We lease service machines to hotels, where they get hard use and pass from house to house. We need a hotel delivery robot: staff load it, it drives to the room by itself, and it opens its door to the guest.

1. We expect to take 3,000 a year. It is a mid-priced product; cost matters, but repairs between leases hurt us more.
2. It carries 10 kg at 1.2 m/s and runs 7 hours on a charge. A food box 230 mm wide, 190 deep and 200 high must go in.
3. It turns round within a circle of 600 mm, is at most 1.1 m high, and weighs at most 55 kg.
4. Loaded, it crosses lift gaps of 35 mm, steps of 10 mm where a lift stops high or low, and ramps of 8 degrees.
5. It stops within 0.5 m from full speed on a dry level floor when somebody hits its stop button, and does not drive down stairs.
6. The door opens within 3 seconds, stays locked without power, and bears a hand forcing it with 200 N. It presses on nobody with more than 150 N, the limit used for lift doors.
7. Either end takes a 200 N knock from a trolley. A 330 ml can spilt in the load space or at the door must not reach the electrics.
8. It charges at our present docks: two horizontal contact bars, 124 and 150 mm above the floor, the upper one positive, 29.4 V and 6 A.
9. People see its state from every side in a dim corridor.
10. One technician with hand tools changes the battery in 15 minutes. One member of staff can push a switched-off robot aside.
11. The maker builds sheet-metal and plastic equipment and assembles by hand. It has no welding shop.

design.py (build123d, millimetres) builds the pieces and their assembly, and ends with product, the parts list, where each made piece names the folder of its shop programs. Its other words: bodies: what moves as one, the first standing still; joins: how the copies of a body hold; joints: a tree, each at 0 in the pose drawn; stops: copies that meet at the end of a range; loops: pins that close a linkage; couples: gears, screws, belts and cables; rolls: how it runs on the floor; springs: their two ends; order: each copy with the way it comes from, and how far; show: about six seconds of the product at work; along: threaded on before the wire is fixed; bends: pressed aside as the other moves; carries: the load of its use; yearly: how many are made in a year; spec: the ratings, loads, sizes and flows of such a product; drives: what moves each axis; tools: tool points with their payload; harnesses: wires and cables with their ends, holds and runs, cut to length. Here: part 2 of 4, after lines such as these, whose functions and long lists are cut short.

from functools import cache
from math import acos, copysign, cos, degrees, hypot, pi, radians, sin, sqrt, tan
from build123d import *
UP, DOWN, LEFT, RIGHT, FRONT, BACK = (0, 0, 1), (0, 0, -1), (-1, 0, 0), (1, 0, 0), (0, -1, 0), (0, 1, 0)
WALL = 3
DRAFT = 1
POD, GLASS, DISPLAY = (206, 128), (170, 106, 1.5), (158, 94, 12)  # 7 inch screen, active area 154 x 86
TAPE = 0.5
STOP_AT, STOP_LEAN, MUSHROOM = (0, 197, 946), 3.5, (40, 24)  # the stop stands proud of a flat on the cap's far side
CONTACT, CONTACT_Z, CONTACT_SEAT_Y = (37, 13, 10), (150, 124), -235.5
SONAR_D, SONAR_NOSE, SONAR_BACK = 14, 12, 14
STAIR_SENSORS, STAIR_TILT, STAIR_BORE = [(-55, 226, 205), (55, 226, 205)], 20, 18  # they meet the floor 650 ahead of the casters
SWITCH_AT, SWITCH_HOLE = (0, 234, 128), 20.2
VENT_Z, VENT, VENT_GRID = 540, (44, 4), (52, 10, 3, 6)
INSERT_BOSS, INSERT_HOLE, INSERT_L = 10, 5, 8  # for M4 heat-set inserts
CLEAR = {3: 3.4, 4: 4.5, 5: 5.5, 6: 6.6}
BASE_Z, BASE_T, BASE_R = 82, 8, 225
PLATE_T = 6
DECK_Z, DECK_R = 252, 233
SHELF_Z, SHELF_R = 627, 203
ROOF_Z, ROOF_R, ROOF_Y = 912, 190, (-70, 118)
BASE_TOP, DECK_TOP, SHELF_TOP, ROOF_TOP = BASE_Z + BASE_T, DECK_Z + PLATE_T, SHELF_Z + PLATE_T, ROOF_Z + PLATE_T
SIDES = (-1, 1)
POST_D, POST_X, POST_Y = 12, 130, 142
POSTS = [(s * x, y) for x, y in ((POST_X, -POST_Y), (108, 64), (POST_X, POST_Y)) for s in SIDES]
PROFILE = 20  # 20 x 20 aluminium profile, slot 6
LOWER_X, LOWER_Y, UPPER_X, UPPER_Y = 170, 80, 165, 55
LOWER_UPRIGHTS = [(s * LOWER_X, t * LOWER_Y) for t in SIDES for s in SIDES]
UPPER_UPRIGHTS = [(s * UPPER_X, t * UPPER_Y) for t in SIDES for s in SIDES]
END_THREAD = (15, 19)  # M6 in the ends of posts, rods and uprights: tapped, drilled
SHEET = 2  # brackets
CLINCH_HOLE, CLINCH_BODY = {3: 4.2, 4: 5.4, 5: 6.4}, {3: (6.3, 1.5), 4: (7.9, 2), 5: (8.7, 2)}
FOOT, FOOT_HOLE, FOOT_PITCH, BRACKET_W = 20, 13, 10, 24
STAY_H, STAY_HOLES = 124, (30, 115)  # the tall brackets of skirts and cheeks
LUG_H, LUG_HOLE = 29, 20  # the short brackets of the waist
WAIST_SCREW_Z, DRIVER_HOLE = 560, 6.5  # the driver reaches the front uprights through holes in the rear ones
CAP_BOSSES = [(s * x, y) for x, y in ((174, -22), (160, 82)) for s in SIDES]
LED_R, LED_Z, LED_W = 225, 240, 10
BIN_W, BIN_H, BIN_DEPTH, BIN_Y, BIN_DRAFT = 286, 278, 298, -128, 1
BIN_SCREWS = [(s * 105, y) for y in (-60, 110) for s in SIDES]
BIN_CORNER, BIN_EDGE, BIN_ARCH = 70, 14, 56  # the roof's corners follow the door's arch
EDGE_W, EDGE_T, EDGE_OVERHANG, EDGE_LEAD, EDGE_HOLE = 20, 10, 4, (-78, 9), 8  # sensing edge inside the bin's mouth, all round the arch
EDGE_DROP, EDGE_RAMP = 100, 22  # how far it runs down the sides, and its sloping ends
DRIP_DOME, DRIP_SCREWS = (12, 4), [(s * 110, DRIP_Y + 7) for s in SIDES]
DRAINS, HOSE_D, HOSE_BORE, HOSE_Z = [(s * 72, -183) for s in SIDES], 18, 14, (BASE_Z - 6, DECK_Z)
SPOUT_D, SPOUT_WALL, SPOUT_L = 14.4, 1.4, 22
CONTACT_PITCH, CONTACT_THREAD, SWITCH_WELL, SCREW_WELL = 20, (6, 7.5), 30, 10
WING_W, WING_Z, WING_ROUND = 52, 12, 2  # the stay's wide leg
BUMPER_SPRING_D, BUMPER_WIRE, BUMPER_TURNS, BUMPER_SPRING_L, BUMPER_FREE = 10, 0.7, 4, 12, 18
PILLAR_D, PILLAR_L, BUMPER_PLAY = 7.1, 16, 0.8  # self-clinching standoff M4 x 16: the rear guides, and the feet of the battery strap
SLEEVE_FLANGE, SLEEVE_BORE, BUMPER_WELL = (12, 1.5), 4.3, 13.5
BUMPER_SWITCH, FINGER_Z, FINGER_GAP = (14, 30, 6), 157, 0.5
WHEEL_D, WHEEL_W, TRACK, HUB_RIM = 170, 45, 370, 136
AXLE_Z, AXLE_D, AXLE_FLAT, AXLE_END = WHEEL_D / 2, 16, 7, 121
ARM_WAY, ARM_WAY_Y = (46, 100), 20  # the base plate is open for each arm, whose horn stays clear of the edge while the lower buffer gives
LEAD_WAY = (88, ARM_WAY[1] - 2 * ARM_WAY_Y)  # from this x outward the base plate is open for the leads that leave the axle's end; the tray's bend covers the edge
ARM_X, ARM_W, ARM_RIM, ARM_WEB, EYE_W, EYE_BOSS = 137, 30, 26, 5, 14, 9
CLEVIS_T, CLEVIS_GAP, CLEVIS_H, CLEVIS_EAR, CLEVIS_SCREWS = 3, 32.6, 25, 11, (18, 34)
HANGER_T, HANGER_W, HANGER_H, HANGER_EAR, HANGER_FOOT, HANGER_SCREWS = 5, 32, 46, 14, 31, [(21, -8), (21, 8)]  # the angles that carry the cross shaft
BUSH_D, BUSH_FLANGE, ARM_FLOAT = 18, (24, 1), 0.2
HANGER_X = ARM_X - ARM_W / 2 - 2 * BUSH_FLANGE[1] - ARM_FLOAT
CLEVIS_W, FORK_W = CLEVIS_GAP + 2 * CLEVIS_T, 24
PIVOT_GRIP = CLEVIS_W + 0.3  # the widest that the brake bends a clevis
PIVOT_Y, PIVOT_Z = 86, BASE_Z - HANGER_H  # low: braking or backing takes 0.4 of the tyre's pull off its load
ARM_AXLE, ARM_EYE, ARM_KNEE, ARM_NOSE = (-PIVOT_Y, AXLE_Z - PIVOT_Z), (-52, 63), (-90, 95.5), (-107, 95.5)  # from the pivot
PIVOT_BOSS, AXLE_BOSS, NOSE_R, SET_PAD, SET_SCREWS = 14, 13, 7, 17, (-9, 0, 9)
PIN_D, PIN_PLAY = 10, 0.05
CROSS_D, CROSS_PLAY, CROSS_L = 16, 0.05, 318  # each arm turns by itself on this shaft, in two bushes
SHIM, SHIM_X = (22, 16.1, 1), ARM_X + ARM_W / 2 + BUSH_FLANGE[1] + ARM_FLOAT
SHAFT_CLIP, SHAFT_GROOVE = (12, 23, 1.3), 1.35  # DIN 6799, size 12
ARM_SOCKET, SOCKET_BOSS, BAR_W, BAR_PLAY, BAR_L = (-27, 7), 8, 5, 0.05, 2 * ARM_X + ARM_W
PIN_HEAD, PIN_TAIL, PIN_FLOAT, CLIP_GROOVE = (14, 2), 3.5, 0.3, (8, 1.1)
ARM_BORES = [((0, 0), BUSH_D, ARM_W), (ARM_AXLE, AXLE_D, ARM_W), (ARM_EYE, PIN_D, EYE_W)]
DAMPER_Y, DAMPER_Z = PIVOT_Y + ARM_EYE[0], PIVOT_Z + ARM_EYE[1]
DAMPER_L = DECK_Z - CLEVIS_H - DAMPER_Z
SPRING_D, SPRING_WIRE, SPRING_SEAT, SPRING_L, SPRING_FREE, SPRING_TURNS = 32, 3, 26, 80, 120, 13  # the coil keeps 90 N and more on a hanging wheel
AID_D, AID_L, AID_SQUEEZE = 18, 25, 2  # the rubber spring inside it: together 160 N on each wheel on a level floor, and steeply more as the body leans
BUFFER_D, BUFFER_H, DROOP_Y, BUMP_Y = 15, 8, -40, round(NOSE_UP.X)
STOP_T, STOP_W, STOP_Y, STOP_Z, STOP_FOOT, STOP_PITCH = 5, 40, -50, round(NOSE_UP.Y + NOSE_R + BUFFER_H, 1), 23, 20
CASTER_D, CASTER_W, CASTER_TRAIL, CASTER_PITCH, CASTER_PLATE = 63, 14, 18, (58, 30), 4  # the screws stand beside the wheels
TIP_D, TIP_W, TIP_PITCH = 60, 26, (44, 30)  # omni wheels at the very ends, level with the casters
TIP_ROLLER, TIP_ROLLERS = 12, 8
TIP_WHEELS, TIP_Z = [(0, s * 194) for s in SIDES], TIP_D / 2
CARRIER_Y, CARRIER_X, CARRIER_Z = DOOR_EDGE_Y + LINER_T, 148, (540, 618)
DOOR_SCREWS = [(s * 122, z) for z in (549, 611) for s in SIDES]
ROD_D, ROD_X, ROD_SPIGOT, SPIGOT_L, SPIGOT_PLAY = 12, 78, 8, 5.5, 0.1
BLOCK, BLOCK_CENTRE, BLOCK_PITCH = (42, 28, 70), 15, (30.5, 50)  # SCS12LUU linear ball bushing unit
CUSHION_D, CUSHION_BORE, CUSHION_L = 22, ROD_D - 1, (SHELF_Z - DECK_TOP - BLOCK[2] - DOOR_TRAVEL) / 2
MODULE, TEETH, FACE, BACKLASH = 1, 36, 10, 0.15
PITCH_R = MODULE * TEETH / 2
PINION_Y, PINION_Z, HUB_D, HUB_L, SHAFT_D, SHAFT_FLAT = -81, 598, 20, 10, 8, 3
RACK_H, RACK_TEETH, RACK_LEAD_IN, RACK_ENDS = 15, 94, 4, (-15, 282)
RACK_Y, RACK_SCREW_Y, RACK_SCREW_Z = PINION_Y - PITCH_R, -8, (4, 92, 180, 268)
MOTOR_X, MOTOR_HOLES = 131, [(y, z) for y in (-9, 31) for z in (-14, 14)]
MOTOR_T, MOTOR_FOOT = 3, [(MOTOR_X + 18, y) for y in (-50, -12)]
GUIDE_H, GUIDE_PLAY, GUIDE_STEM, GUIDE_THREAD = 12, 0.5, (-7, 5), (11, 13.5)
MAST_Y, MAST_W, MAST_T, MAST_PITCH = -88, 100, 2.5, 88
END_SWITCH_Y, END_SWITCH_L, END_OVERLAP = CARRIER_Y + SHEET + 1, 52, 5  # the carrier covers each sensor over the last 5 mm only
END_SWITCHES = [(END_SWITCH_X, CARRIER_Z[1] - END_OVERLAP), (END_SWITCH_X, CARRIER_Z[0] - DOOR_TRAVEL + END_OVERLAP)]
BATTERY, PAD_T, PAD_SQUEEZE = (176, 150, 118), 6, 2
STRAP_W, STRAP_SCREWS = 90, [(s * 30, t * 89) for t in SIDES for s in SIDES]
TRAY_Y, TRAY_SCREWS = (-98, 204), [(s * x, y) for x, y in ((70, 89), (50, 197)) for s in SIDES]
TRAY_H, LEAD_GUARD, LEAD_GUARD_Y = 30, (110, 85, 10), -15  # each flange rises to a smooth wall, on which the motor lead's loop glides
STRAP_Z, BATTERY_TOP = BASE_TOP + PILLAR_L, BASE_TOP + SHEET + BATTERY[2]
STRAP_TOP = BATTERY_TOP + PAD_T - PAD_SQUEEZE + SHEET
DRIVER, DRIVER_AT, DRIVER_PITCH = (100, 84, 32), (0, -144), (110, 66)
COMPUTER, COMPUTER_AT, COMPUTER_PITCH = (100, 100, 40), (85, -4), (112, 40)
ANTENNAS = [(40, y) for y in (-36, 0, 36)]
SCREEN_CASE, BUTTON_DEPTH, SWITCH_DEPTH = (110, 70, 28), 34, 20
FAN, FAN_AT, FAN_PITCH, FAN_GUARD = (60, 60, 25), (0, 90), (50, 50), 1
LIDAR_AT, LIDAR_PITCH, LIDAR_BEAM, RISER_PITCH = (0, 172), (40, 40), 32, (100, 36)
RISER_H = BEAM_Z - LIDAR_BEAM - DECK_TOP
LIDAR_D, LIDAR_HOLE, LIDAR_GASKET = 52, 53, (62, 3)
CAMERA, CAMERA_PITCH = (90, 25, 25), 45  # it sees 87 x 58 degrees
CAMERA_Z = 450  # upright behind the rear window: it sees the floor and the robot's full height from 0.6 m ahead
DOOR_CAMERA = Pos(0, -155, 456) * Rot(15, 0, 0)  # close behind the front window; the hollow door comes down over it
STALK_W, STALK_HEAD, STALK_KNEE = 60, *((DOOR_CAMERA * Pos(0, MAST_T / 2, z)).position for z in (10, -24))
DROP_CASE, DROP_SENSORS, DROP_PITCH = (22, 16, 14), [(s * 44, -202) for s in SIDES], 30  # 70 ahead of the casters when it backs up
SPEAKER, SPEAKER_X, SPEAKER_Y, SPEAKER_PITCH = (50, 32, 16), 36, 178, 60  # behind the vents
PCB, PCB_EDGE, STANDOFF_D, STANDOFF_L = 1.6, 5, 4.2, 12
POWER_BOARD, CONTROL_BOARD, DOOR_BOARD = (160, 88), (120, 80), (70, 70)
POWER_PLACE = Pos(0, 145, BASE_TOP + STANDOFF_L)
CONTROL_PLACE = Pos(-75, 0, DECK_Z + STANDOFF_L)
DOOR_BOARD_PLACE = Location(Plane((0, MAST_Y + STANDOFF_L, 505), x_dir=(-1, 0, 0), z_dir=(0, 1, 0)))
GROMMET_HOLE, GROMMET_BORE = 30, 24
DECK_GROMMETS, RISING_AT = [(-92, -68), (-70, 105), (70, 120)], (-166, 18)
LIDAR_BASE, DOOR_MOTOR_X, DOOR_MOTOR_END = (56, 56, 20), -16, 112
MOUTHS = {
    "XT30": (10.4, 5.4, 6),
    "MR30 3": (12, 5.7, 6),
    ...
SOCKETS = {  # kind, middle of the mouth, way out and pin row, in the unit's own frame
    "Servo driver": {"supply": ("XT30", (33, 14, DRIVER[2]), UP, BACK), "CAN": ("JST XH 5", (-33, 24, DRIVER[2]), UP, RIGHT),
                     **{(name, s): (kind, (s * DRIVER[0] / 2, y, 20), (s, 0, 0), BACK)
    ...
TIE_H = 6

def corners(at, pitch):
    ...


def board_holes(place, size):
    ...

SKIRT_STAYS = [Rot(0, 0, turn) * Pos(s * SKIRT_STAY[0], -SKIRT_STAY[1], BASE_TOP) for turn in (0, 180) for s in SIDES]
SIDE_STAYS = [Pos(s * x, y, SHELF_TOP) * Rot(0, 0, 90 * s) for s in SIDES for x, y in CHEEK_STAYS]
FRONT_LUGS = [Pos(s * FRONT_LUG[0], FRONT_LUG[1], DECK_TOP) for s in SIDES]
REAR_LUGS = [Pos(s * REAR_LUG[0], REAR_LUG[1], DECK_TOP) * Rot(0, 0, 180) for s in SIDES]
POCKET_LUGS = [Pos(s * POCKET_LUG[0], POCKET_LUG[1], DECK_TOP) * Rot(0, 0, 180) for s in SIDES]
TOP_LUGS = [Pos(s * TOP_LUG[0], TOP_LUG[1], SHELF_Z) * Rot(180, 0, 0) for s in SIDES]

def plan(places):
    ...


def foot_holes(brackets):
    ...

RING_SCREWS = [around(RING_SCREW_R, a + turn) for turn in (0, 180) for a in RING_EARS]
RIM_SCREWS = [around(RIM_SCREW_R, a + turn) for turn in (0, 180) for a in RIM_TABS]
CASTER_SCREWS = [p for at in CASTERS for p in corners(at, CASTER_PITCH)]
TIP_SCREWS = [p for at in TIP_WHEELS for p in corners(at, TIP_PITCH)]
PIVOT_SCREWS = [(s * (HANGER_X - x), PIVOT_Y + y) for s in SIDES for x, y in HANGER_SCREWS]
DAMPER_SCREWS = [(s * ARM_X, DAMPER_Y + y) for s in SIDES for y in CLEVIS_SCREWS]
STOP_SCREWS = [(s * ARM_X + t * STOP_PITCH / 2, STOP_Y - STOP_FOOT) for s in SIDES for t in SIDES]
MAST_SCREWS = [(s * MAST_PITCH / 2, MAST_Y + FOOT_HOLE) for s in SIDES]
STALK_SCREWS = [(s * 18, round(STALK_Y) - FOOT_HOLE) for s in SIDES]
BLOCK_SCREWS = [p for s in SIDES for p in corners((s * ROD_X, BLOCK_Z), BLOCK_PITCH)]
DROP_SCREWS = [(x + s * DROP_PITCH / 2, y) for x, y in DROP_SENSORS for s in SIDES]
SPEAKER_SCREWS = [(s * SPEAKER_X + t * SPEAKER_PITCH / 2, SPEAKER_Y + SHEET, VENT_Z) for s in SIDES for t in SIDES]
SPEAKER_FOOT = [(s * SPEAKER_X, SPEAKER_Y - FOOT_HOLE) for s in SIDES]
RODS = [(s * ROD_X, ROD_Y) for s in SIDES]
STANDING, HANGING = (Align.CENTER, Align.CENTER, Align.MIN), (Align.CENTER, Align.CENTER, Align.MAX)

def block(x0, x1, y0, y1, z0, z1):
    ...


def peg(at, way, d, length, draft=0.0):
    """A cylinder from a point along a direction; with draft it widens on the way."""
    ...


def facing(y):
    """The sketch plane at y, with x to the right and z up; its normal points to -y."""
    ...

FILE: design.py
def make_screen_gasket():
    with BuildPart() as gasket:
        with BuildSketch():
            RectangleRounded(*GLASS[:2], 4)
            RectangleRounded(DISPLAY[0] + 2, DISPLAY[1] + 3, 2, mode=Mode.SUBTRACT)
        extrude(amount=TAPE)
    return gasket.part


def make_contact():
    with BuildPart() as contact:
        with BuildSketch():
            SlotOverall(*CONTACT[:2])
        extrude(amount=-CONTACT[2])
        chamfer(contact.faces().sort_by(Axis.Z)[0].edges(), 1)
        for s in (-1, 0, 1):
            tapped((s * CONTACT_PITCH / 2, 0, 0), DOWN, 3, *CONTACT_THREAD)
    return contact.part


# ======== Frame

TAP_DRILL = {3: 2.5, 4: 3.3, 5: 4.2, 6: 5}


def pierce(d, *groups):
    """Round holes in the open sketch."""
    with Locations(*(p for group in groups for p in group)):
        Circle(d / 2, mode=Mode.SUBTRACT)


def bore(d, way, depth, points):
    for at in points:
        add(peg(at, way, d, depth), mode=Mode.SUBTRACT)


def tapped(at, way, d, thread, drilled):
    bore(d, way, thread, [at])
    bore(TAP_DRILL[d], way, drilled, [at])


def folded(line, t):
    """The section of a sheet along a middle line; bends have an inner radius of one thickness."""
    points = [Vector(p) for p in line]
    ways = [(b - a).normalized() for a, b in zip(points, points[1:])]
    lefts = [Vector(-w.Y, w.X) * t / 2 for w in ways]
    shifts = [lefts[0], *((a + b) / (1 + a.dot(b) / a.dot(a)) for a, b in zip(lefts, lefts[1:])), lefts[-1]]
    with BuildSketch(mode=Mode.PRIVATE) as section:
        Polygon(*(p - s for p, s in zip(points, shifts)), *(p + s for p, s in zip(points[::-1], shifts[::-1])), align=None)
        for p, s, a, b in zip(points[1:], shifts[1:], ways, ways[1:]):
            inward = s * copysign(1, a.cross(b).Z)
            fillet(section.vertices().sort_by_distance(p + inward)[0], t)
            fillet(section.vertices().sort_by_distance(p - inward)[0], 2 * t)
    return section.sketch


def make_base_plate():
    with BuildPart() as plate:
        with BuildSketch() as outline:
            Circle(BASE_R)
            with GridLocations(TRACK + 50, 0, 2, 1):  # wheels
                Rectangle(WHEEL_W + 58, WHEEL_D + 26, mode=Mode.SUBTRACT)
            with Locations((0, ARM_WAY_Y)), GridLocations(2 * ARM_X + 10, 0, 2, 1):  # arms
                Rectangle(*ARM_WAY, mode=Mode.SUBTRACT)
            with GridLocations(ARM_X + LEAD_WAY[0], 0, 2, 1):
                Rectangle(ARM_X - LEAD_WAY[0], LEAD_WAY[1], mode=Mode.SUBTRACT)
            fillet(outline.vertices(), 4)
            pierce(CLEAR[6], POSTS)
            pierce(CLEAR[5], PIVOT_SCREWS)
            pierce(CLEAR[4], foot_holes(SKIRT_STAYS))
            pierce(STANDOFF_D, corners(DRIVER_AT, DRIVER_PITCH))
            pierce(14, DROP_SENSORS)
            pierce(HOSE_D, DRAINS)
            pierce(6, CASTER_SCREWS)
            pierce(5, TRAY_SCREWS, STOP_SCREWS, TIP_SCREWS)
            pierce(4, RIM_SCREWS, [(s * ARM_X, DROOP_Y) for s in SIDES])
            pierce(3, DROP_SCREWS)
        extrude(amount=BASE_T)
    return plate.part


def make_deck():
    with BuildPart() as deck:
        with BuildSketch():
            Circle(DECK_R)
            pierce(CLEAR[6], POSTS, LOWER_UPRIGHTS, RODS)
            pierce(CLEAR[5], DAMPER_SCREWS)
            pierce(CLEAR[4], RING_SCREWS, MAST_SCREWS)
            pierce(STANDOFF_D, plan(board_holes(CONTROL_PLACE, CONTROL_BOARD)))
            pierce(GROMMET_HOLE, DECK_GROMMETS)
            pierce(FAN[0] - 4, [FAN_AT])
            pierce(SPOUT_D + 1.2, DRAINS)
            pierce(4, foot_holes(FRONT_LUGS + REAR_LUGS + POCKET_LUGS), DRIP_SCREWS, STALK_SCREWS)
            pierce(4, corners(FAN_AT, FAN_PITCH), corners(LIDAR_AT, RISER_PITCH), corners(COMPUTER_AT, COMPUTER_PITCH))
        extrude(amount=PLATE_T)
    return deck.part


def make_shelf():
    with BuildPart() as shelf:
        with BuildSketch() as outline:
            Circle(SHELF_R)
            with Locations((0, BIN_Y)):
                Rectangle(2 * SHELF_R, 100, align=(Align.CENTER, Align.MAX), mode=Mode.SUBTRACT)
            with Locations((CARRIER_X - SHEET - 4, RACK_Y + 5)):  # way for the rack
                Rectangle(60, 60, align=(Align.MIN, Align.MAX), mode=Mode.SUBTRACT)
            fillet(outline.vertices().filter_by(lambda v: v.Y < -1), 3)
            pierce(CLEAR[6], LOWER_UPRIGHTS, UPPER_UPRIGHTS)
            pierce(CLEAR[4], foot_holes(SIDE_STAYS))
            pierce(ROD_SPIGOT, RODS)
            pierce(GROMMET_HOLE, [RISING_AT])
            pierce(4, foot_holes(TOP_LUGS), MAST_SCREWS, SPEAKER_FOOT, BIN_SCREWS, MOTOR_FOOT)
        extrude(amount=PLATE_T)
    return shelf.part


def make_top_plate():
    with BuildPart() as plate:
        with BuildSketch() as outline:
            Circle(ROOF_R)
            with Locations((0, sum(ROOF_Y) / 2)):
                Rectangle(3 * ROOF_R, ROOF_Y[1] - ROOF_Y[0], mode=Mode.INTERSECT)
            fillet(outline.vertices().filter_by(lambda v: abs(v.Y) > 1), 6)
            pierce(CLEAR[6], UPPER_UPRIGHTS)
            pierce(CLEAR[4], CAP_BOSSES)
            pierce(GROMMET_HOLE, [RISING_AT])
        extrude(amount=PLATE_T)
    return plate.part


def make_post():
    length = DECK_Z - BASE_TOP
    with BuildPart() as post:
        Cylinder(POST_D / 2, length, align=STANDING)
        chamfer(post.edges().filter_by(GeomType.CIRCLE), 0.5)
        tapped((0, 0, 0), UP, 6, *END_THREAD)
        tapped((0, 0, length), DOWN, 6, *END_THREAD)
    return post.part


def upright_section():
    """20 x 20 profile with four 6 mm slots and a core hole for M6."""
    with BuildSketch() as section:
        RectangleRounded(PROFILE, PROFILE, 1.5)
        with PolarLocations(0, 4):
            Polygon(
                (11, -3), (11, 3), (8.2, 3), (8.2, 5.4), (7.6, 5.4), (4.8, 2.6), (4.8, -2.6), (7.6, -5.4), (8.2, -5.4), (8.2, -3), align=None,
                mode=Mode.SUBTRACT,
            )
        Circle(TAP_DRILL[6] / 2, mode=Mode.SUBTRACT)
    return section.sketch


def upright(length):
    with BuildPart() as bar:
        extrude(upright_section(), amount=length)
        bore(6, UP, END_THREAD[0], [(0, 0, 0)])
        bore(6, DOWN, END_THREAD[0], [(0, 0, length)])
    return bar.part


def lower_upright(cross_hole):
    with BuildPart() as bar:
        add(upright(SHELF_Z - DECK_TOP))
        bore(cross_hole, BACK, PROFILE, [(0, -PROFILE / 2, z - DECK_TOP) for z in (WAIST_SCREW_Z, PINION_Z)])
    return bar.part


def make_rear_upright():
    return lower_upright(DRIVER_HOLE)


def make_front_upright():
    return lower_upright(CLEAR[4])


def make_upper_upright():
    return upright(ROOF_Z - SHELF_TOP)


def angle_bracket(height, leg_d, leg_holes, foot_d):
    with BuildPart() as bracket:
        with BuildSketch(Plane.YZ):
            add(folded([(FOOT, SHEET / 2), (SHEET / 2, SHEET / 2), (SHEET / 2, height)], SHEET))
        extrude(amount=BRACKET_W / 2, both=True)
        bore(leg_d, BACK, SHEET, [(0, 0, z) for z in leg_holes])
        bore(foot_d, UP, SHEET, [(s * FOOT_PITCH / 2, FOOT_HOLE, 0) for s in SIDES])
    return bracket.part


def make_stay():
    return angle_bracket(STAY_H, CLEAR[4], STAY_HOLES, CLINCH_HOLE[4])


def make_bumper_stay():
    """Its holes guide the sleeves of the front skirt, or take the standoffs on which the rear skirt slides."""
    with BuildPart() as stay:
        add(angle_bracket(STAY_H, PILLAR_D, STAY_HOLES, CLINCH_HOLE[4]))
        for s in SIDES:
            add(block(*sorted((s * BRACKET_W / 2, s * WING_W / 2)), 0, SHEET, WING_Z, STAY_H))
            fillet(stay.edges().filter_by(Axis.Y).sort_by_distance((s * BRACKET_W / 2, 0, WING_Z))[0], WING_ROUND)
    return stay.part


def make_bumper_sleeve():
    """The flange seats the spring, and the shank slides in the stay."""
    with BuildPart() as sleeve:
        Cylinder(SLEEVE_FLANGE[0] / 2, SLEEVE_FLANGE[1], align=HANGING)
        Cylinder((PILLAR_D - BUMPER_PLAY) / 2, BUMPER_SPRING_L + SHEET, align=STANDING)
        chamfer(sleeve.faces().sort_by(Axis.Z)[-1].edges(), 0.3)
        Hole(SLEEVE_BORE / 2)
    return sleeve.part


def make_bumper_spring():
    return ring(BUMPER_SPRING_D, BUMPER_SPRING_D - 2 * BUMPER_WIRE, BUMPER_SPRING_L)


def make_lug():
    return angle_bracket(LUG_H, CLINCH_HOLE[4], [LUG_HOLE], CLEAR[4])


def make_battery_tray():
    x = BATTERY[0] / 2 + SHEET + SHEET / 2
    with BuildPart() as tray:
        with BuildSketch(facing(TRAY_Y[1])):
            add(folded([(-x, LEAD_GUARD[1]), (-x, SHEET / 2), (x, SHEET / 2), (x, LEAD_GUARD[1])], SHEET))
        extrude(amount=TRAY_Y[1] - TRAY_Y[0])
        with BuildSketch(Plane.YZ):
            with Locations((TRAY_Y[0], 0)):
                Rectangle(TRAY_Y[1] - TRAY_Y[0], TRAY_H, align=Align.MIN)
            with Locations((LEAD_GUARD_Y, 0)):
                RectangleRounded(*LEAD_GUARD, align=(Align.CENTER, Align.MIN))
        extrude(amount=2 * x, both=True, mode=Mode.INTERSECT)
        bore(CLEAR[5], UP, SHEET, TRAY_SCREWS)
        bore(PILLAR_D, UP, SHEET, STRAP_SCREWS)
        bore(STANDOFF_D, UP, SHEET, plan(board_holes(POWER_PLACE, POWER_BOARD)))
    return tray.part


def hat(inside, height, reach):
    """The section of a strap with two feet."""
    a, top = inside / 2 + SHEET / 2, height - SHEET / 2
    return folded([(-reach, SHEET / 2), (-a, SHEET / 2), (-a, top), (a, top), (a, SHEET / 2), (reach, SHEET / 2)], SHEET)


def make_battery_strap():
    with BuildPart() as strap:
        with BuildSketch(Plane.YZ):
            add(hat(BATTERY[1] + 0.6, STRAP_TOP - STRAP_Z, STRAP_SCREWS[-1][1] + 8))
        extrude(amount=STRAP_W / 2, both=True)
        bore(CLEAR[4], UP, SHEET, STRAP_SCREWS)
    return strap.part


def make_battery_pad():
    with BuildPart() as pad:
        with BuildSketch():
            RectangleRounded(STRAP_W - 10, BATTERY[1] - 20, 5)
        extrude(amount=PAD_T)
    return pad.part


def make_lidar_riser():
    with BuildPart() as riser:
        with BuildSketch(Plane.XZ):
            add(hat(RISER_PITCH[0] - 24, RISER_H, RISER_PITCH[0] / 2 + 7))
        extrude(amount=28, both=True)
        bore(CLEAR[4], UP, SHEET, corners((0, 0), RISER_PITCH))
        bore(CLEAR[3], UP, RISER_H, corners((0, 0), LIDAR_PITCH))
    return riser.part


def make_speaker_bracket():
    """Its tongue carries the leading depth camera."""
    y, z = SPEAKER_Y - SHEET / 2, SHELF_Z - SHEET / 2
    with BuildPart() as bracket:
        with BuildSketch(Plane.YZ):
            add(folded([(y, VENT_Z - 10), (y, z), (SPEAKER_Y - FOOT, z)], SHEET))
        extrude(amount=SPEAKER_SCREWS[-1][0] + 6, both=True)
        fillet(bracket.edges().filter_by(Axis.Y).group_by(Axis.Z)[0], 4)
        add(block(-STALK_W / 2, STALK_W / 2, SPEAKER_Y - SHEET, SPEAKER_Y, CAMERA_Z - CAMERA_PITCH / 2 - 8, VENT_Z))
        fillet(bracket.edges().filter_by(Axis.Y).group_by(Axis.Z)[0], 4)
        bore(CLEAR[3], FRONT, SHEET, [(0, SPEAKER_Y, CAMERA_Z + s * CAMERA_PITCH / 2) for s in SIDES])
        bore(CLINCH_HOLE[3], FRONT, 2 * SHEET, SPEAKER_SCREWS)
        bore(CLEAR[4], DOWN, SHEET, [(*at, SHELF_Z) for at in SPEAKER_FOOT])
    return bracket.part


def make_mast():
    """Carries the door board and the end switches, and ties shelf to deck."""
    low, high, y = DECK_TOP + MAST_T / 2, SHELF_Z - MAST_T / 2, MAST_Y + MAST_T / 2
    with BuildPart() as mast:
        with BuildSketch(Plane.YZ):
            add(folded([(MAST_Y + FOOT, low), (y, low), (y, high), (MAST_Y + FOOT, high)], MAST_T))
        extrude(amount=MAST_W / 2, both=True)
        bore(CLEAR[4], UP, SHELF_Z, MAST_SCREWS)
        bore(CLINCH_HOLE[4], UP, DECK_TOP + MAST_T, MAST_SCREWS)
        bore(8.4, BACK, MAST_T, [(x, MAST_Y, z) for x, z in END_SWITCHES])
        bore(STANDOFF_D, FRONT, STANDOFF_L, [p.position for p in board_holes(DOOR_BOARD_PLACE, DOOR_BOARD)])
    return mast.part


def make_camera_stalk():
    z = DECK_TOP + MAST_T / 2
    with BuildPart() as stalk:
        with BuildSketch(Plane.YZ):
            add(folded([(STALK_SCREWS[0][1] - 8, z), (STALK_KNEE.Y, z), (STALK_KNEE.Y, STALK_KNEE.Z), (STALK_HEAD.Y, STALK_HEAD.Z)], MAST_T))
        extrude(amount=STALK_W / 2, both=True)
        bore(CLEAR[4], UP, MAST_T, [(*at, DECK_TOP) for at in STALK_SCREWS])
        bore(CLEAR[3], Plane(DOOR_CAMERA).y_dir, MAST_T + 2, [(DOOR_CAMERA * Pos(s * CAMERA_PITCH / 2, -1)).position for s in SIDES])
    return stalk.part


# ======== Suspension

def belt_round(circles):
    """The outline round circles (centre, radius) that are listed anticlockwise."""
    with BuildSketch(mode=Mode.PRIVATE) as outline:
        touches = []
        for (a, ra), (b, rb) in zip(circles, circles[1:] + circles[:1]):
            span = Vector(b) - Vector(a)
            out = span.normalized().rotate(Axis.Z, -degrees(acos((ra - rb) / span.length)))
            touches.append((Vector(a) + out * ra, Vector(b) + out * rb))
        with BuildLine():
            for (start, end), (onward, _) in zip(touches, touches[1:] + touches[:1]):
                Line(start, end)
                TangentArc(end, onward, tangent=end - start)
        make_face()
    return outline.sketch


def arm_casting():
    """Lies in the xy plane about its pivot; the die parts in that plane."""
    bosses = (((0, 0), PIVOT_BOSS, ARM_W, BUSH_D), (ARM_AXLE, AXLE_BOSS, ARM_W, AXLE_D), (ARM_EYE, EYE_BOSS, EYE_W, PIN_D),
              (ARM_SOCKET, SOCKET_BOSS, ARM_W, BAR_W))
    beam = [((0, 0), PIVOT_BOSS - 1), (ARM_AXLE, AXLE_BOSS - 1)]
    horn, nose = [(ARM_AXLE, AXLE_BOSS - 2), (ARM_KNEE, NOSE_R - 0.5)], [(ARM_KNEE, NOSE_R), (ARM_NOSE, NOSE_R)]
    lug = [((ARM_EYE[0] - 8, ARM_EYE[1] - 24), EYE_BOSS + 2), (ARM_EYE, EYE_BOSS - 1)]
    with BuildPart() as arm:
        extrude(belt_round(beam), amount=ARM_RIM / 2, taper=1.5)
        extrude(belt_round([(at, r - ARM_WEB) for at, r in beam]).moved(Pos(0, 0, ARM_WEB / 2)), amount=ARM_RIM, taper=-1.5, mode=Mode.SUBTRACT)
        for outline, thick in ((horn, ARM_WEB), (lug, ARM_WEB), (nose, ARM_WEB + 1)):
            extrude(belt_round(outline), amount=thick / 2, taper=2)
        with BuildSketch():  # pad for the set screws
            with Locations((ARM_AXLE[0], ARM_AXLE[1] - SET_PAD)):
                RectangleRounded(11, 8, 1.5, align=(Align.CENTER, Align.MIN))
        extrude(amount=ARM_W / 2, taper=DRAFT)
        for at, r, width, d in bosses:
            add(peg((*at, 0), UP, 2 * r, width / 2, -1.5))
            add(peg((*at, 0), UP, d - 1.5, width / 2, 1.5), mode=Mode.SUBTRACT)
        mirror(about=Plane.XY)
    return arm.part


def make_arm():
    with BuildPart() as arm:
        add(arm_casting())
        for at, d, width in ARM_BORES:
            with Locations((*at, width / 2)):
                CounterSinkHole(d / 2, d / 2 + 0.4, counter_sink_angle=90)
        bore(6, FRONT, SET_PAD + 1, [(*ARM_AXLE, z) for z in SET_SCREWS])
        with Locations(ARM_SOCKET):
            Box(BAR_W + BAR_PLAY, BAR_W + BAR_PLAY, ARM_W, mode=Mode.SUBTRACT)
        bore(4, FRONT, SOCKET_BOSS + 1, [(*ARM_SOCKET, 0)])
    return arm.part


def make_cross_shaft():
    with BuildPart() as shaft:
        Cylinder((CROSS_D - CROSS_PLAY) / 2, CROSS_L)
        chamfer(shaft.edges().filter_by(GeomType.CIRCLE), 1)
        for s in SIDES:
            add(toward((0, 0, s * (SHIM_X + SHIM[2])), (0, 0, s)) * ring(2 * CROSS_D, SHAFT_CLIP[0], SHAFT_GROOVE), mode=Mode.SUBTRACT)
    return shaft.part


def make_torsion_bar():
    with BuildPart() as bar:
        Box(BAR_W, BAR_W, BAR_L)
    return bar.part

def make_clevis():
    x, length = (CLEVIS_GAP + CLEVIS_T) / 2, CLEVIS_SCREWS[-1] + 8
    with BuildPart() as clevis:
        with BuildSketch(facing(length)):
            add(folded([(-x, CLEVIS_H + CLEVIS_EAR), (-x, CLEVIS_T / 2), (x, CLEVIS_T / 2), (x, CLEVIS_H + CLEVIS_EAR)], CLEVIS_T))
        extrude(amount=length + CLEVIS_EAR)
        with BuildSketch(Plane.YZ):
            Polygon((CLEVIS_EAR, CLEVIS_H + CLEVIS_EAR), (2 * CLEVIS_EAR, 16), (length, 16), (length, CLEVIS_H + CLEVIS_EAR), align=None)
        extrude(amount=CLEVIS_W, both=True, mode=Mode.SUBTRACT)
        fillet(clevis.edges().filter_by(Axis.X).group_by(Axis.Z)[-1], 9)
        bore(PIN_D, RIGHT, CLEVIS_W, [(-CLEVIS_W / 2, 0, CLEVIS_H)])
        bore(CLINCH_HOLE[5], UP, CLEVIS_T, [(0, y) for y in CLEVIS_SCREWS])
    return clevis.part


def make_hanger():
    with BuildPart() as hanger:
        with BuildSketch(Plane.XZ):
            add(folded([(HANGER_FOOT, HANGER_T / 2), (HANGER_T / 2, HANGER_T / 2), (HANGER_T / 2, HANGER_H + HANGER_EAR)], HANGER_T))
        extrude(amount=HANGER_W / 2, both=True)
        fillet(hanger.edges().filter_by(Axis.X).group_by(Axis.Z)[-1], HANGER_EAR)
        bore(BUSH_D, RIGHT, HANGER_T, [(0, 0, HANGER_H)])
        bore(5, UP, HANGER_T, HANGER_SCREWS)
    return hanger.part


def clevis_pin(grip):
    """Head on z = 0, and a groove for a DIN 6799 clip, size 8."""
    with BuildPart() as pin:
        Cylinder(PIN_HEAD[0] / 2, PIN_HEAD[1], align=HANGING)
        Cylinder((PIN_D - PIN_PLAY) / 2, grip + PIN_TAIL, align=STANDING)
        chamfer(pin.faces().sort_by(Axis.Z)[-1].edges(), 0.6)
        with BuildSketch(Plane.XY.offset(grip + PIN_FLOAT)):
            Circle(PIN_D)
            Circle(CLIP_GROOVE[0] / 2, mode=Mode.SUBTRACT)
        extrude(amount=CLIP_GROOVE[1], mode=Mode.SUBTRACT)
    return pin.part


def make_pivot_pin():
    return clevis_pin(PIVOT_GRIP)


def make_fork_pin():
    return clevis_pin(FORK_W)


def make_bump_stop():
    y, foot, roof = STOP_Y - STOP_T / 2, BASE_TOP + STOP_T / 2, STOP_Z + STOP_T / 2
    with BuildPart() as stop:
        with BuildSketch(Plane.YZ):
            add(folded([(STOP_Y - STOP_FOOT - 12, foot), (y, foot), (y, roof), (BUMP_Y + 9, roof)], STOP_T))
        extrude(amount=STOP_W / 2, both=True)
        bore(CLEAR[5], UP, STOP_T, [(s * STOP_PITCH / 2, STOP_Y - STOP_FOOT, BASE_TOP) for s in SIDES])
        bore(4, UP, STOP_T, [(0, BUMP_Y, STOP_Z)])
    return stop.part


# ======== Door lift

def make_door_carrier():
    """A cross plate for door and bushings; its right flange rises as a stile for the rack."""
    y, x, top = CARRIER_Y + SHEET / 2, CARRIER_X - SHEET / 2, PINION_Z + RACK_SCREW_Z[-1] + 10
    with BuildPart() as carrier:
        with BuildSketch(Plane.XY.offset(CARRIER_Z[0])):
            add(folded([(-x, RACK_Y - 3), (-x, y), (x, y), (x, RACK_Y - 3)], SHEET))
        extrude(amount=CARRIER_Z[1] - CARRIER_Z[0])
        add(block(CARRIER_X - SHEET, CARRIER_X, CARRIER_Y + 7, RACK_Y - 3, CARRIER_Z[1], top))
        bore(CLEAR[4], BACK, SHEET, [(x, CARRIER_Y, z) for x, z in DOOR_SCREWS])
        bore(CLEAR[5], BACK, SHEET, [(x, CARRIER_Y, z) for x, z in BLOCK_SCREWS])
        bore(CLEAR[3], LEFT, SHEET, [(CARRIER_X, RACK_Y + RACK_SCREW_Y, PINION_Z + z) for z in RACK_SCREW_Z])
    return carrier.part


def make_motor_bracket():
    x, z = MOTOR_X + MOTOR_T / 2, SHELF_Z - MOTOR_T / 2
    with BuildPart() as bracket:
        with BuildSketch(facing(PINION_Y - 15)):
            add(folded([(x, PINION_Z - 22), (x, z), (MOTOR_FOOT[0][0] + 8, z)], MOTOR_T))
        extrude(amount=PINION_Y - 15 - MOTOR_FOOT[-1][1] - 8)
        fillet(bracket.edges().filter_by(Axis.X).group_by(Axis.Z)[0], 4)
        bore(SHAFT_D + 2, RIGHT, MOTOR_T, [(MOTOR_X, PINION_Y, PINION_Z)])
        bore(CLEAR[4], RIGHT, MOTOR_T, [(MOTOR_X, PINION_Y + y, PINION_Z + z) for y, z in MOTOR_HOLES])
        bore(CLEAR[5], DOWN, MOTOR_T, [(*at, SHELF_Z) for at in MOTOR_FOOT])  # wide for M4, to set the mesh
    return bracket.part


def make_rack_guide():
    """A hook on the front upright that backs the rack opposite the pinion."""
    (inner, outer), tip = GUIDE_STEM, CARRIER_X + 2 - LOWER_X
    face = RACK_Y + MODULE - RACK_H - GUIDE_PLAY + LOWER_Y + PROFILE / 2
    with BuildPart() as guide:
        with BuildSketch() as outline:
            Polygon((outer, 0), (inner, 0), (inner, face), (tip, face), (tip, face - 7.5), (inner + 1, face - 7.5), (outer, -15), align=None)
            fillet(outline.vertices().sort_by_distance((inner, face, 0))[0], 4.5)
        extrude(amount=GUIDE_H)
        tapped((0, 0, GUIDE_H / 2), FRONT, 4, *GUIDE_THREAD)
    return guide.part


def make_guide_rod():
    length = SHELF_Z - DECK_TOP - 0.5  # the uprights alone set the shelf's height
    with BuildPart() as rod:
        Cylinder(ROD_D / 2, length, align=STANDING)
        chamfer(rod.edges().filter_by(GeomType.CIRCLE), 0.5)
        Cylinder((ROD_SPIGOT - SPIGOT_PLAY) / 2, length + SPIGOT_L, align=STANDING)
        chamfer(rod.faces().sort_by(Axis.Z)[-1].edges(), 0.5)
        tapped((0, 0, 0), UP, 6, *END_THREAD)
    return rod.part


def ring(outside, inside, length):
    with BuildPart() as tube:
        with BuildSketch():
            Circle(outside / 2)
            Circle(inside / 2, mode=Mode.SUBTRACT)
        extrude(amount=length)
    return tube.part


def make_cushion():
    return ring(CUSHION_D, CUSHION_BORE, CUSHION_L)


def make_pinion():
    base, root, tip = PITCH_R * cos(radians(20)), PITCH_R - 1.25 * MODULE, PITCH_R + MODULE

    def flank(r, side, tooth):
        involute = [tan(a) - a for a in (radians(20), acos(min(base / r, 1)))]
        angle = 2 * pi * tooth / TEETH + side * ((pi * MODULE / 2 - BACKLASH) / (2 * PITCH_R) + involute[0] - involute[1])
        return r * cos(angle), r * sin(angle)

    with BuildPart() as pinion:
        with BuildSketch():
            with BuildLine():
                for k in range(TEETH):
                    for side in SIDES:
                        ThreePointArc([flank(r, side, k) for r in (root, PITCH_R, tip)])
                    RadiusArc(flank(tip, 1, k), flank(tip, -1, k), tip)
                    RadiusArc(flank(root, -1, k + 1), flank(root, 1, k), root)
            make_face()
        extrude(amount=FACE)
        Cylinder(HUB_D / 2, FACE + HUB_L, align=STANDING)
        chamfer(pinion.faces().sort_by(Axis.Z)[-1].edges(), 0.5)
        with Locations((0, 0, FACE + HUB_L)):
            CounterSinkHole(SHAFT_D / 2, SHAFT_D / 2 + 0.4, counter_sink_angle=90)
        bore(5, RIGHT, HUB_D, [(0, 0, FACE + HUB_L / 2)])
    return pinion.part


def make_rack():
    """Its pitch line is the z axis, with a gap at z = 0; the teeth point to +y."""
    pitch, lean = pi * MODULE, tan(radians(20))
    half = pitch / 4 + BACKLASH / 2
    with BuildPart() as rack:
        with BuildSketch(Plane.YZ):
            with Locations((MODULE, RACK_ENDS[0])):
                Rectangle(RACK_H, RACK_ENDS[1] - RACK_ENDS[0], align=(Align.MAX, Align.MIN))
            with Locations(*((0, (k - RACK_LEAD_IN) * pitch) for k in range(RACK_TEETH))):
                Polygon(
                    *((y, s * (half + y * lean)) for y, s in ((-1.25 * MODULE, -1), (MODULE, -1), (MODULE, 1), (-1.25 * MODULE, 1))), align=None,
                    mode=Mode.SUBTRACT,
                )
            pierce(3, [(RACK_SCREW_Y, z) for z in RACK_SCREW_Z])
        extrude(amount=FACE)
    return rack.part


# ======== Circuit boards

def bare_board(size):
    with BuildPart() as board:
        with BuildSketch():
            RectangleRounded(*size, 3)
            pierce(3.2, plan(board_holes(Location(), size)))
        extrude(amount=PCB)
    return board.part


def make_power_board():
    return bare_board(POWER_BOARD)


def make_control_board():
    return bare_board(CONTROL_BOARD)


def make_door_board():
    return bare_board(DOOR_BOARD)


# ======== Bought units

def cut_sockets(unit):
    for kind, at, out, row in SOCKETS.get(unit, {}).values():
        wide, high, deep = MOUTHS[kind]
        add(Plane(at, row, out).location * block(-wide / 2, wide / 2, -high / 2, high / 2, -deep, 1), mode=Mode.SUBTRACT)


def make_hub_stator():
    """Axle and wound stator, about the wheel's middle; the axle points to -x, and the leads leave through its end."""
    shoulder, end = ARM_X + ARM_W / 2 - TRACK / 2, AXLE_END - TRACK / 2
    with BuildPart() as stator:
        add(peg((end, 0, 0), RIGHT, AXLE_D - 0.03, shoulder - end))
        chamfer(stator.faces().sort_by(Axis.X)[0].edges(), 0.6)
        add(block(end, shoulder, -10, 10, -10, -AXLE_FLAT), mode=Mode.SUBTRACT)
        add(peg((shoulder, 0, 0), RIGHT, 20, 18 - shoulder))
        add(peg((-12, 0, 0), RIGHT, 30, 24))
        with BuildSketch(Plane.YZ):
            Circle(54)
            with PolarLocations(46, 27):
                Rectangle(18, 3, mode=Mode.SUBTRACT)
        extrude(amount=10, both=True)
    return stator.part


def make_hub_rotor():
    """Rim, magnet ring and two covers with their sealed ball bearings."""
    with BuildPart() as rotor:
        with BuildSketch():
            Polygon(
                (-21, 10.05), (-12.05, 10.05), (-12.05, 21), (-16, 24), (-16, 55), (16, 55), (16, 24), (12.05, 21), (12.05, 10.05), (19, 10.05),
                (19, 0), (22, 0), (22, 26), (20, 30), (20, 62), (22, 64), (22, HUB_RIM / 2), (-22, HUB_RIM / 2), (-22, 64), (-20, 62), (-20, 30),
                (-21, 26), align=None,
            )
        revolve(axis=Axis.X)
    return rotor.part


def make_tyre():
    with BuildPart() as tyre:
        with BuildSketch() as section:
            with Locations((0, HUB_RIM / 2)):
                Rectangle(WHEEL_W, (WHEEL_D - HUB_RIM) / 2, align=(Align.CENTER, Align.MIN))
            fillet(section.vertices().group_by(Axis.Y)[-1], 12)
            pierce(3, [(s * 7, WHEEL_D / 2) for s in SIDES])
        revolve(axis=Axis.X)
    return tyre.part


def make_caster_plate():
    under = BASE_Z - CASTER_PLATE
    with BuildPart() as plate:
        with BuildSketch(Plane.XY.offset(under)):
            RectangleRounded(CASTER_PITCH[0] + 14, CASTER_PITCH[1] + 14, 6)
            pierce(6.5, corners((0, 0), CASTER_PITCH))
        extrude(amount=CASTER_PLATE)
        for d, top, length in ((36, under, 5), (10, under, 13), (16, under - 11, 2)):  # race, king pin and its head
            add(peg((0, 0, top), DOWN, d, length))
    return plate.part


def make_caster_fork():
    top = BASE_Z - CASTER_PLATE - 5
    with BuildPart() as fork:
        add(peg((0, 0, top), DOWN, 38, 11))
        with BuildSketch(Plane.YZ):
            add(belt_round([((-CASTER_TRAIL, CASTER_D / 2), 11), ((12, top - 9), 4), ((-13, top - 9), 4)]))
            pierce(8.1, [(-CASTER_TRAIL, CASTER_D / 2)])
        extrude(amount=6, both=True)
        bore(10.1, DOWN, 6, [(0, 0, top)])
        bore(17, DOWN, 3, [(0, 0, top - 5.9)])
    return fork.part


def make_caster_wheel():
    with BuildPart() as wheels:
        for s in SIDES:
            add(peg((s * 6.2, 0, 0), (s, 0, 0), CASTER_D, CASTER_W))
        fillet(wheels.edges().filter_by(GeomType.CIRCLE), 3)
        add(peg((-10, 0, 0), RIGHT, 8, 20))
    return wheels.part


def make_tip_fork():
    under = BASE_Z - CASTER_PLATE
    with BuildPart() as fork:
        with BuildSketch(Plane.YZ) as cheek:
            Polygon((-16, under), (-9, TIP_Z - 9), (9, TIP_Z - 9), (16, under), align=None)
            fillet(cheek.vertices().group_by(Axis.Y)[0], 7)
            pierce(8.1, [(0, TIP_Z)])
        extrude(amount=TIP_W / 2 + 3.2, both=True)
        Box(TIP_W + 0.4, TIP_D, under, align=STANDING, mode=Mode.SUBTRACT)
        with BuildSketch(Plane.XY.offset(under)):
            RectangleRounded(TIP_PITCH[0] + 12, TIP_PITCH[1] + 12, 4)
            pierce(CLEAR[5], corners((0, 0), TIP_PITCH))
        extrude(amount=CASTER_PLATE)
    return fork.part


def make_tip_wheel():
    """Two staggered rows of rollers let it run sideways; they are drawn in one with the hub"""
    with BuildPart() as wheel:
        for s in SIDES:
            with Locations(Plane.YZ.offset(s * (TIP_W - TIP_ROLLER) / 2)):
                Torus((TIP_D - TIP_ROLLER) / 2, TIP_ROLLER / 2)
                with PolarLocations(TIP_D / 2, TIP_ROLLERS, s * 90 / TIP_ROLLERS):
                    Box(TIP_ROLLER, 5, TIP_ROLLER + 1, mode=Mode.SUBTRACT)
        add(peg((2 - TIP_W / 2, 0, 0), RIGHT, TIP_D - TIP_ROLLER + 2, TIP_W - 4))
        add(peg((-TIP_W / 2 - 3, 0, 0), RIGHT, 8, TIP_W + 6))
    return wheel.part


def make_damper_rod():
    """Fork, spring seat and piston rod, about the lower pin."""
    with BuildPart() as rod:
        with BuildSketch(Plane.YZ):
            Circle(10)
            Rectangle(20, SPRING_SEAT, align=(Align.CENTER, Align.MIN))
            Circle(PIN_D / 2, mode=Mode.SUBTRACT)
        extrude(amount=FORK_W / 2, both=True)
        Box(EYE_W + 0.6, 30, 42, mode=Mode.SUBTRACT)
        for d, z, length in ((SPRING_D + 2, SPRING_SEAT - 3, 3), (8, SPRING_SEAT, 50), (15.9, 74, 6)):
            add(peg((0, 0, z), UP, d, length))
    return rod.part


def make_damper_body():
    foot = SPRING_SEAT + AID_L - AID_SQUEEZE
    with BuildPart() as body:
        add(peg((0, 0, foot), UP, 20, DAMPER_L - 10 - foot))
        add(peg((0, 0, DAMPER_L), DOWN, 12, 12))
        add(peg((0, 0, SPRING_SEAT + SPRING_L), UP, SPRING_D + 2, 4))
        add(peg((-16, 0, DAMPER_L), RIGHT, 18, 32))
        bore(PIN_D, RIGHT, 32, [(-16, 0, DAMPER_L)])
        bore(8.1, UP, 20, [(0, 0, foot)])
        bore(16, UP, 34, [(0, 0, foot + 9)])
    return body.part


def make_damper_spring():
    with BuildPart() as spring:
        with BuildLine():
            coil = Helix(SPRING_L / SPRING_TURNS, SPRING_L, (SPRING_D - SPRING_WIRE) / 2)
        with BuildSketch(Plane(coil @ 0, z_dir=coil % 0)):
            Circle(SPRING_WIRE / 2)
        sweep(is_frenet=True)
        Box(2 * SPRING_D, 2 * SPRING_D, SPRING_L, align=STANDING, mode=Mode.INTERSECT)
    return spring.part


def make_bush():
    with BuildPart() as bush:
        Cylinder(BUSH_FLANGE[0] / 2, BUSH_FLANGE[1], align=STANDING)
        Cylinder(BUSH_D / 2, HANGER_T, align=HANGING)
        chamfer(bush.faces().sort_by(Axis.Z)[0].edges(), 0.3)
        Hole(CROSS_D / 2)
    return bush.part


def make_buffer():
    with BuildPart() as buffer:
        Cylinder(BUFFER_D / 2, BUFFER_H, align=STANDING)
        fillet(buffer.faces().sort_by(Axis.Z)[-1].edges(), 1.5)
        Cylinder(2, 6, align=HANGING)
    return buffer.part


def make_linear_bearing():
    with BuildPart() as unit:
        with BuildSketch() as section:
            with Locations((0, -BLOCK_CENTRE)):
                Rectangle(*BLOCK[:2], align=(Align.CENTER, Align.MIN))
            chamfer(section.vertices().group_by(Axis.Y)[-1], 5)
            Circle(ROD_D / 2 + 0.02, mode=Mode.SUBTRACT)
        extrude(amount=BLOCK[2] / 2, both=True)
        bore(5, BACK, 12, [(x, -BLOCK_CENTRE, z) for x, z in corners((0, 0), BLOCK_PITCH)])
    return unit.part


def make_door_motor():
    """Worm gearbox, motor and encoder, about the shaft's axis at the output face."""
    with BuildPart() as motor:
        with BuildSketch(Plane.YZ):
            with Locations((14, 0)):
                RectangleRounded(58, 40, 5)
        extrude(amount=-29)
        add(peg((DOOR_MOTOR_X, 43, 0), BACK, 31, 57))
        add(peg((DOOR_MOTOR_X, DOOR_MOTOR_END, 0), FRONT, 28, 12))
        cut_sockets("Door motor")
        bore(SHAFT_D + 0.05, LEFT, 24, [(0, 0, 0)])
        bore(22, LEFT, 8.2, [(-9.9, 0, 0)])
        bore(4, LEFT, 8, [(0, y, z) for y, z in MOTOR_HOLES])
    return motor.part


def make_door_shaft():
    length = CARRIER_X + FACE - MOTOR_X
    with BuildPart() as shaft:
        add(peg((-23, 0, 0), RIGHT, SHAFT_D - 0.03, length + 23))
        chamfer(shaft.faces().sort_by(Axis.X)[-1].edges(), 0.5)
        add(peg((-10, 0, 0), LEFT, 21, 8))
        add(block(5, length, SHAFT_FLAT, 5, -5, 5), mode=Mode.SUBTRACT)
    return shaft.part


def make_end_switch():
    with BuildPart() as sensor:
        add(peg((0, END_SWITCH_Y, 0), BACK, 8, END_SWITCH_L))
    return sensor.part


def cased(name, size, pitch, d, fins=0):
    """A case on a flange with holes."""
    holes = {(round(x, 3), round(y, 3)) for x, y in corners((0, 0), pitch)}
    with BuildPart() as unit:
        with BuildSketch():
            RectangleRounded(pitch[0] + 2.4 * d, size[1], 2)
            pierce(d, holes)
        extrude(amount=SHEET)
        with BuildSketch():
            RectangleRounded(*size[:2], 2)
        extrude(amount=size[2])
        cut_sockets(name)
        if fins:
            with Locations((0, 0, size[2])), GridLocations(8, 0, fins, 1):
                Box(4, size[1] - 44, 8, mode=Mode.SUBTRACT)
    return unit.part


def make_antenna():
    with BuildPart() as antenna:
        Cone(5, 3.5, 108, align=STANDING)
        fillet(antenna.faces().sort_by(Axis.Z)[-1].edges(), 3)
        bore(6.35, UP, 6, [(0, 0, 0)])  # SMA, 1/4-36
    return antenna.part


def make_computer():
    with BuildPart() as computer:
        add(cased("Computer", COMPUTER, COMPUTER_PITCH, CLEAR[4], 8))
        for x, y in ANTENNAS:
            add(peg((x, y, COMPUTER[2]), UP, 6.35, 5))
    return computer.part


def make_speaker():
    with BuildPart() as speaker:
        add(cased("Speaker", SPEAKER, (SPEAKER_PITCH, 0), CLEAR[3]))
        with Locations((0, 0, SPEAKER[2])):
            Cone(6, 13, 3, align=HANGING, mode=Mode.SUBTRACT)
    return speaker.part


def make_drop_sensor():
    with BuildPart() as sensor:
        add(cased("Drop sensor", DROP_CASE, (DROP_PITCH, 0), CLEAR[3]))
        Cylinder(6, 3, align=HANGING)
    return sensor.part


def make_battery():
    with BuildPart() as battery:
        Box(*BATTERY, align=STANDING)
        fillet(battery.edges(), 4)
    return battery.part


def make_fan():
    with BuildPart() as fan:
        with BuildSketch():
            RectangleRounded(*FAN[:2], 4)
            Circle(FAN[0] / 2 - 1.5, mode=Mode.SUBTRACT)
            pierce(CLEAR[4], corners((0, 0), FAN_PITCH))
            Circle(13)
        extrude(amount=FAN[2])
        with PolarLocations(20.5, 4):
            Box(18, 3, 3, align=STANDING)
        with Locations((0, 0, 14)), PolarLocations(18, 7):
            Box(17, 18, 1.2, rotation=(45, 0, 0))
    return fan.part


def make_fan_guard():
    with BuildPart() as guard:
        with BuildSketch():
            RectangleRounded(*FAN[:2], 4)
            pierce(CLEAR[4], corners((0, 0), FAN_PITCH))
            with Locations(*(p for p in GridLocations(6, 6, 9, 9).locations if p.position.length < FAN[0] / 2 - 3)):
                Rectangle(5, 5, mode=Mode.SUBTRACT)
        extrude(amount=FAN_GUARD)
    return guard.part


def make_lidar():
    with BuildPart() as lidar:
        with BuildSketch():
            RectangleRounded(*LIDAR_BASE[:2], 8)
        extrude(amount=LIDAR_BASE[2])
        cut_sockets("Lidar")
        Cylinder(LIDAR_D / 2, LIDAR_BEAM + 10, align=STANDING)
        fillet(lidar.faces().sort_by(Axis.Z)[-1].edges(), 4)
        bore(3, UP, 6, corners((0, 0), LIDAR_PITCH))
    return lidar.part


def make_camera():
    with BuildPart() as camera:
        with BuildSketch(Plane.XZ):
            SlotOverall(CAMERA[0], CAMERA[2])
        extrude(amount=CAMERA[1])
        cut_sockets("Depth camera")
        bore(9, BACK, 1, [(x, -CAMERA[1], 0) for x in (-32, -18, 10, 32)])
        bore(3, FRONT, 6, [(s * CAMERA_PITCH / 2, 0, 0) for s in SIDES])
    return camera.part


def make_sonar():
    with BuildPart() as sonar:
        Cylinder(SONAR_D / 2, SONAR_NOSE, align=STANDING)
        fillet(sonar.faces().sort_by(Axis.Z)[-1].edges(), 1.2)
        Cylinder(10, 2, align=HANGING)
        Cylinder(8, SONAR_BACK, align=HANGING)
        cut_sockets("Sonar")
    return sonar.part


def make_stair_sensor():
    with BuildPart() as sensor:
        Cylinder(STAIR_BORE / 2 - 1.5, 3, align=STANDING)
        Cylinder(STAIR_BORE / 2 + 4, 2, align=HANGING)
        Cylinder(8, SONAR_BACK, align=HANGING)
        cut_sockets("Stair sensor")
    return sensor.part


def make_screen():
    with BuildPart() as screen:
        with BuildSketch():
            RectangleRounded(*GLASS[:2], 4)
        extrude(amount=-GLASS[2])
        Box(*DISPLAY, align=HANGING)
        Box(*SCREEN_CASE, align=HANGING)
    return screen.part


def panel_button(name, thread, bezel, knob, height):
    with BuildPart() as button:
        Cylinder(knob / 2, height, align=STANDING)
        fillet(button.faces().sort_by(Axis.Z)[-1].edges(), height / 4)
        Cylinder(bezel / 2, 2, align=STANDING)
        Cylinder(thread / 2, 12, align=HANGING)
        Cylinder(thread / 2 - 1, BUTTON_DEPTH, align=HANGING)
        cut_sockets(name)
    return button.part


def make_stop_button():
    with BuildPart() as button:
        add(panel_button("Stop button", 22, 28, *MUSHROOM))
        add(ring(MUSHROOM[0] + 2, 28, 2), mode=Mode.SUBTRACT)
        add(ring(MUSHROOM[0] + 2, 20, 11).moved(Pos(0, 0, 2)), mode=Mode.SUBTRACT)
    return button.part


def make_main_switch():
    with BuildPart() as switch:
        Cylinder(11.5, 2, align=STANDING)
        Cylinder(8, 7, rotation=(10, 0, 0))
        Cylinder(10, SWITCH_DEPTH, align=HANGING)
        with Locations((0, 0, -WALL)):  # snap barbs
            Box(SWITCH_HOLE + 1, 4, 2, align=HANGING)
    return switch.part


def make_led_strip():
    with BuildPart() as strip:
        add(ring(2 * LED_R + 4, 2 * LED_R, LED_W))
        add(block(-5, 5, 0, 300, 0, LED_W), mode=Mode.SUBTRACT)
    return strip.part


def make_bumper_switch():
    with BuildPart() as pad:
        Box(*BUMPER_SWITCH, align=STANDING)
        fillet(pad.edges().filter_by(Axis.Y).group_by(Axis.Z)[-1], 2)
        cut_sockets("Bumper switch")
    return pad.part


def make_sensing_edge():
    """A rubber strip, as it lies in the bin's own frame."""
    x, z = BIN_W / 2 - WALL, BIN_H / 2 - WALL - EDGE_DROP
    grow = EDGE_OVERHANG * tan(radians(BIN_DRAFT))
    with BuildPart() as edge:
        for inset, mode in ((WALL - grow, Mode.ADD), (WALL + EDGE_T, Mode.SUBTRACT)):
            with BuildSketch(facing(-EDGE_OVERHANG)):
                RectangleRounded(BIN_W - 2 * inset, BIN_H - 2 * inset, BIN_ARCH - inset)
            extrude(amount=-EDGE_W, taper=BIN_DRAFT, mode=mode)
        fillet([e for face in edge.faces().filter_by(Plane.XZ) for e in face.inner_wires()[0].edges()], 4)
        with BuildSketch(facing(0)):
            Polygon((-BIN_W, z), (BIN_W, z), (BIN_W, -BIN_H), (-BIN_W, -BIN_H), align=None)
        extrude(amount=EDGE_W, both=True, mode=Mode.SUBTRACT)
        with BuildSketch(facing(0)):
            Polygon((2 - x, z), (x - 2, z), (x - EDGE_T - 1, z + EDGE_RAMP), (EDGE_T + 1 - x, z + EDGE_RAMP), align=None)
        extrude(amount=EDGE_W, both=True, mode=Mode.SUBTRACT)
    return edge.part


def make_grommet():
    with BuildPart() as grommet:
        with BuildSketch(Plane.XZ):
            with Locations((GROMMET_BORE / 2, -2)):
                RectangleRounded(6, PLATE_T + 4, 1.5, align=Align.MIN)
            with Locations((GROMMET_HOLE / 2, 0)):
                Rectangle(6, PLATE_T, align=Align.MIN, mode=Mode.SUBTRACT)
        revolve(axis=Axis.Z)
    return grommet.part


def make_tie_mount():
    with BuildPart() as mount:
        Box(19, 19, 2, align=STANDING)
        Box(10, 8, TIE_H, align=STANDING)
        with Locations((0, 0, 2)):
            Box(5, 8, 2.2, align=STANDING, mode=Mode.SUBTRACT)
    return mount.part


# ======== Standard parts

def make_screw(name):
    """By its standard's name; the origin is the middle of the face that bears on the work."""
    standard, size = name.split()
    d, length = map(float, size.lstrip("M").split("x"))
    key = {"ISO4762": {3: 2.5, 4: 3, 5: 4, 6: 5}, "ISO7380": {3: 2, 4: 2.5, 5: 3, 6: 4}, "ISO4026": {4: 2, 5: 2.5, 6: 3}}.get(standard, {}).get(d)
    high = {"ISO4762": d, "ISO7380": 0.55 * d, "TAPPING": 3.4, "ISO4026": 0}[standard]
    with BuildPart() as screw:
        if high:
            Cylinder((1.5 * d + 1 if standard == "ISO4762" else min(1.9 * d, 10.5)) / 2, high, align=STANDING)
            fillet(screw.faces().sort_by(Axis.Z)[-1].edges(), high * (0.1 if standard == "ISO4762" else 0.7))
        Cylinder(d / 2, length, align=HANGING)
        chamfer(screw.faces().sort_by(Axis.Z)[0].edges(), d * (0.3 if standard == "TAPPING" else 0.1))
        with BuildSketch(Plane.XY.offset(high)):
            if key:
                RegularPolygon(key / 2, 6, major_radius=False)
            else:
                Rectangle(4, 1)
                Rectangle(1, 4)
        extrude(amount=-0.4 * d, mode=Mode.SUBTRACT)
    return screw.part


def make_nut(d, flats, high):
    with BuildPart() as nut:
        with BuildSketch():
            RegularPolygon(flats / 2, 6, major_radius=False)
            Circle(d / 2, mode=Mode.SUBTRACT)
        extrude(amount=high)
    return nut.part


def make_clinch_nut(d):
    with BuildPart() as nut:
        Cylinder(CLINCH_BODY[d][0] / 2, CLINCH_BODY[d][1], align=STANDING)
        Cylinder(CLINCH_HOLE[d] / 2, 0.9, align=HANGING)
        Hole(d / 2)
    return nut.part


def make_insert():
    with BuildPart() as insert:
        Cylinder(INSERT_HOLE / 2, INSERT_L, align=HANGING)
        Hole(2)
    return insert.part


def make_clip(groove, outside, thick):
    with BuildPart() as clip:
        with BuildSketch():
            Circle(outside / 2)
            Circle(groove / 2, mode=Mode.SUBTRACT)
            Rectangle(outside, 0.85 * groove, align=(Align.MIN, Align.CENTER), mode=Mode.SUBTRACT)
        extrude(amount=thick)
    return clip.part


# ======== Places of the small parts

def toward(at, way):
    """A place whose z axis points a given way."""
    return Location(Plane(at, x_dir=BACK if way[0] else RIGHT, z_dir=way))


def level(points, z, way=UP):
    return [toward((x, y, z), way) for x, y in points]


def on_legs(brackets, heights, y=SHEET, way=BACK):
    return [b * toward((0, y, z), way) for b in brackets for z in heights]


def arm_place(s):
    return Location(Plane((s * ARM_X, PIVOT_Y, PIVOT_Z), x_dir=BACK, z_dir=RIGHT))


def wheel_place(s):
    return Pos(s * TRACK / 2, 0, AXLE_Z) * Rot(0, 0, 90 - 90 * s)


def pin_places(y, z, grip):
    return [toward((s * (ARM_X - grip / 2), y, z), (s, 0, 0)) for s in SIDES]


PIVOT_PINS = pin_places(DAMPER_Y, DAMPER_Z + DAMPER_L, CLEVIS_W)
FORK_PINS = pin_places(DAMPER_Y, DAMPER_Z, FORK_W)
CLIPS = [p * Pos(0, 0, grip + PIN_FLOAT + 0.05) for pins, grip in ((PIVOT_PINS, PIVOT_GRIP), (FORK_PINS, FORK_W)) for p in pins]
DAMPERS = [Pos(s * ARM_X, DAMPER_Y, DAMPER_Z) for s in SIDES]
HANGERS = [Pos(s * HANGER_X, PIVOT_Y, BASE_Z) * Rot(180, 0, 90 + 90 * s) for s in SIDES]
BUSHES = [*(p * toward((0, 0, HANGER_H), LEFT) for p in HANGERS),
          *(toward((s * ARM_X + t * ARM_W / 2, PIVOT_Y, PIVOT_Z), (t, 0, 0)) for s in SIDES for t in SIDES)]
SHIMS = [toward((s * SHIM_X, PIVOT_Y, PIVOT_Z), (s, 0, 0)) for s in SIDES]
CLEVISES = [Pos(s * ARM_X, DAMPER_Y, DECK_Z) * Rot(0, 180, 0) for s in SIDES]
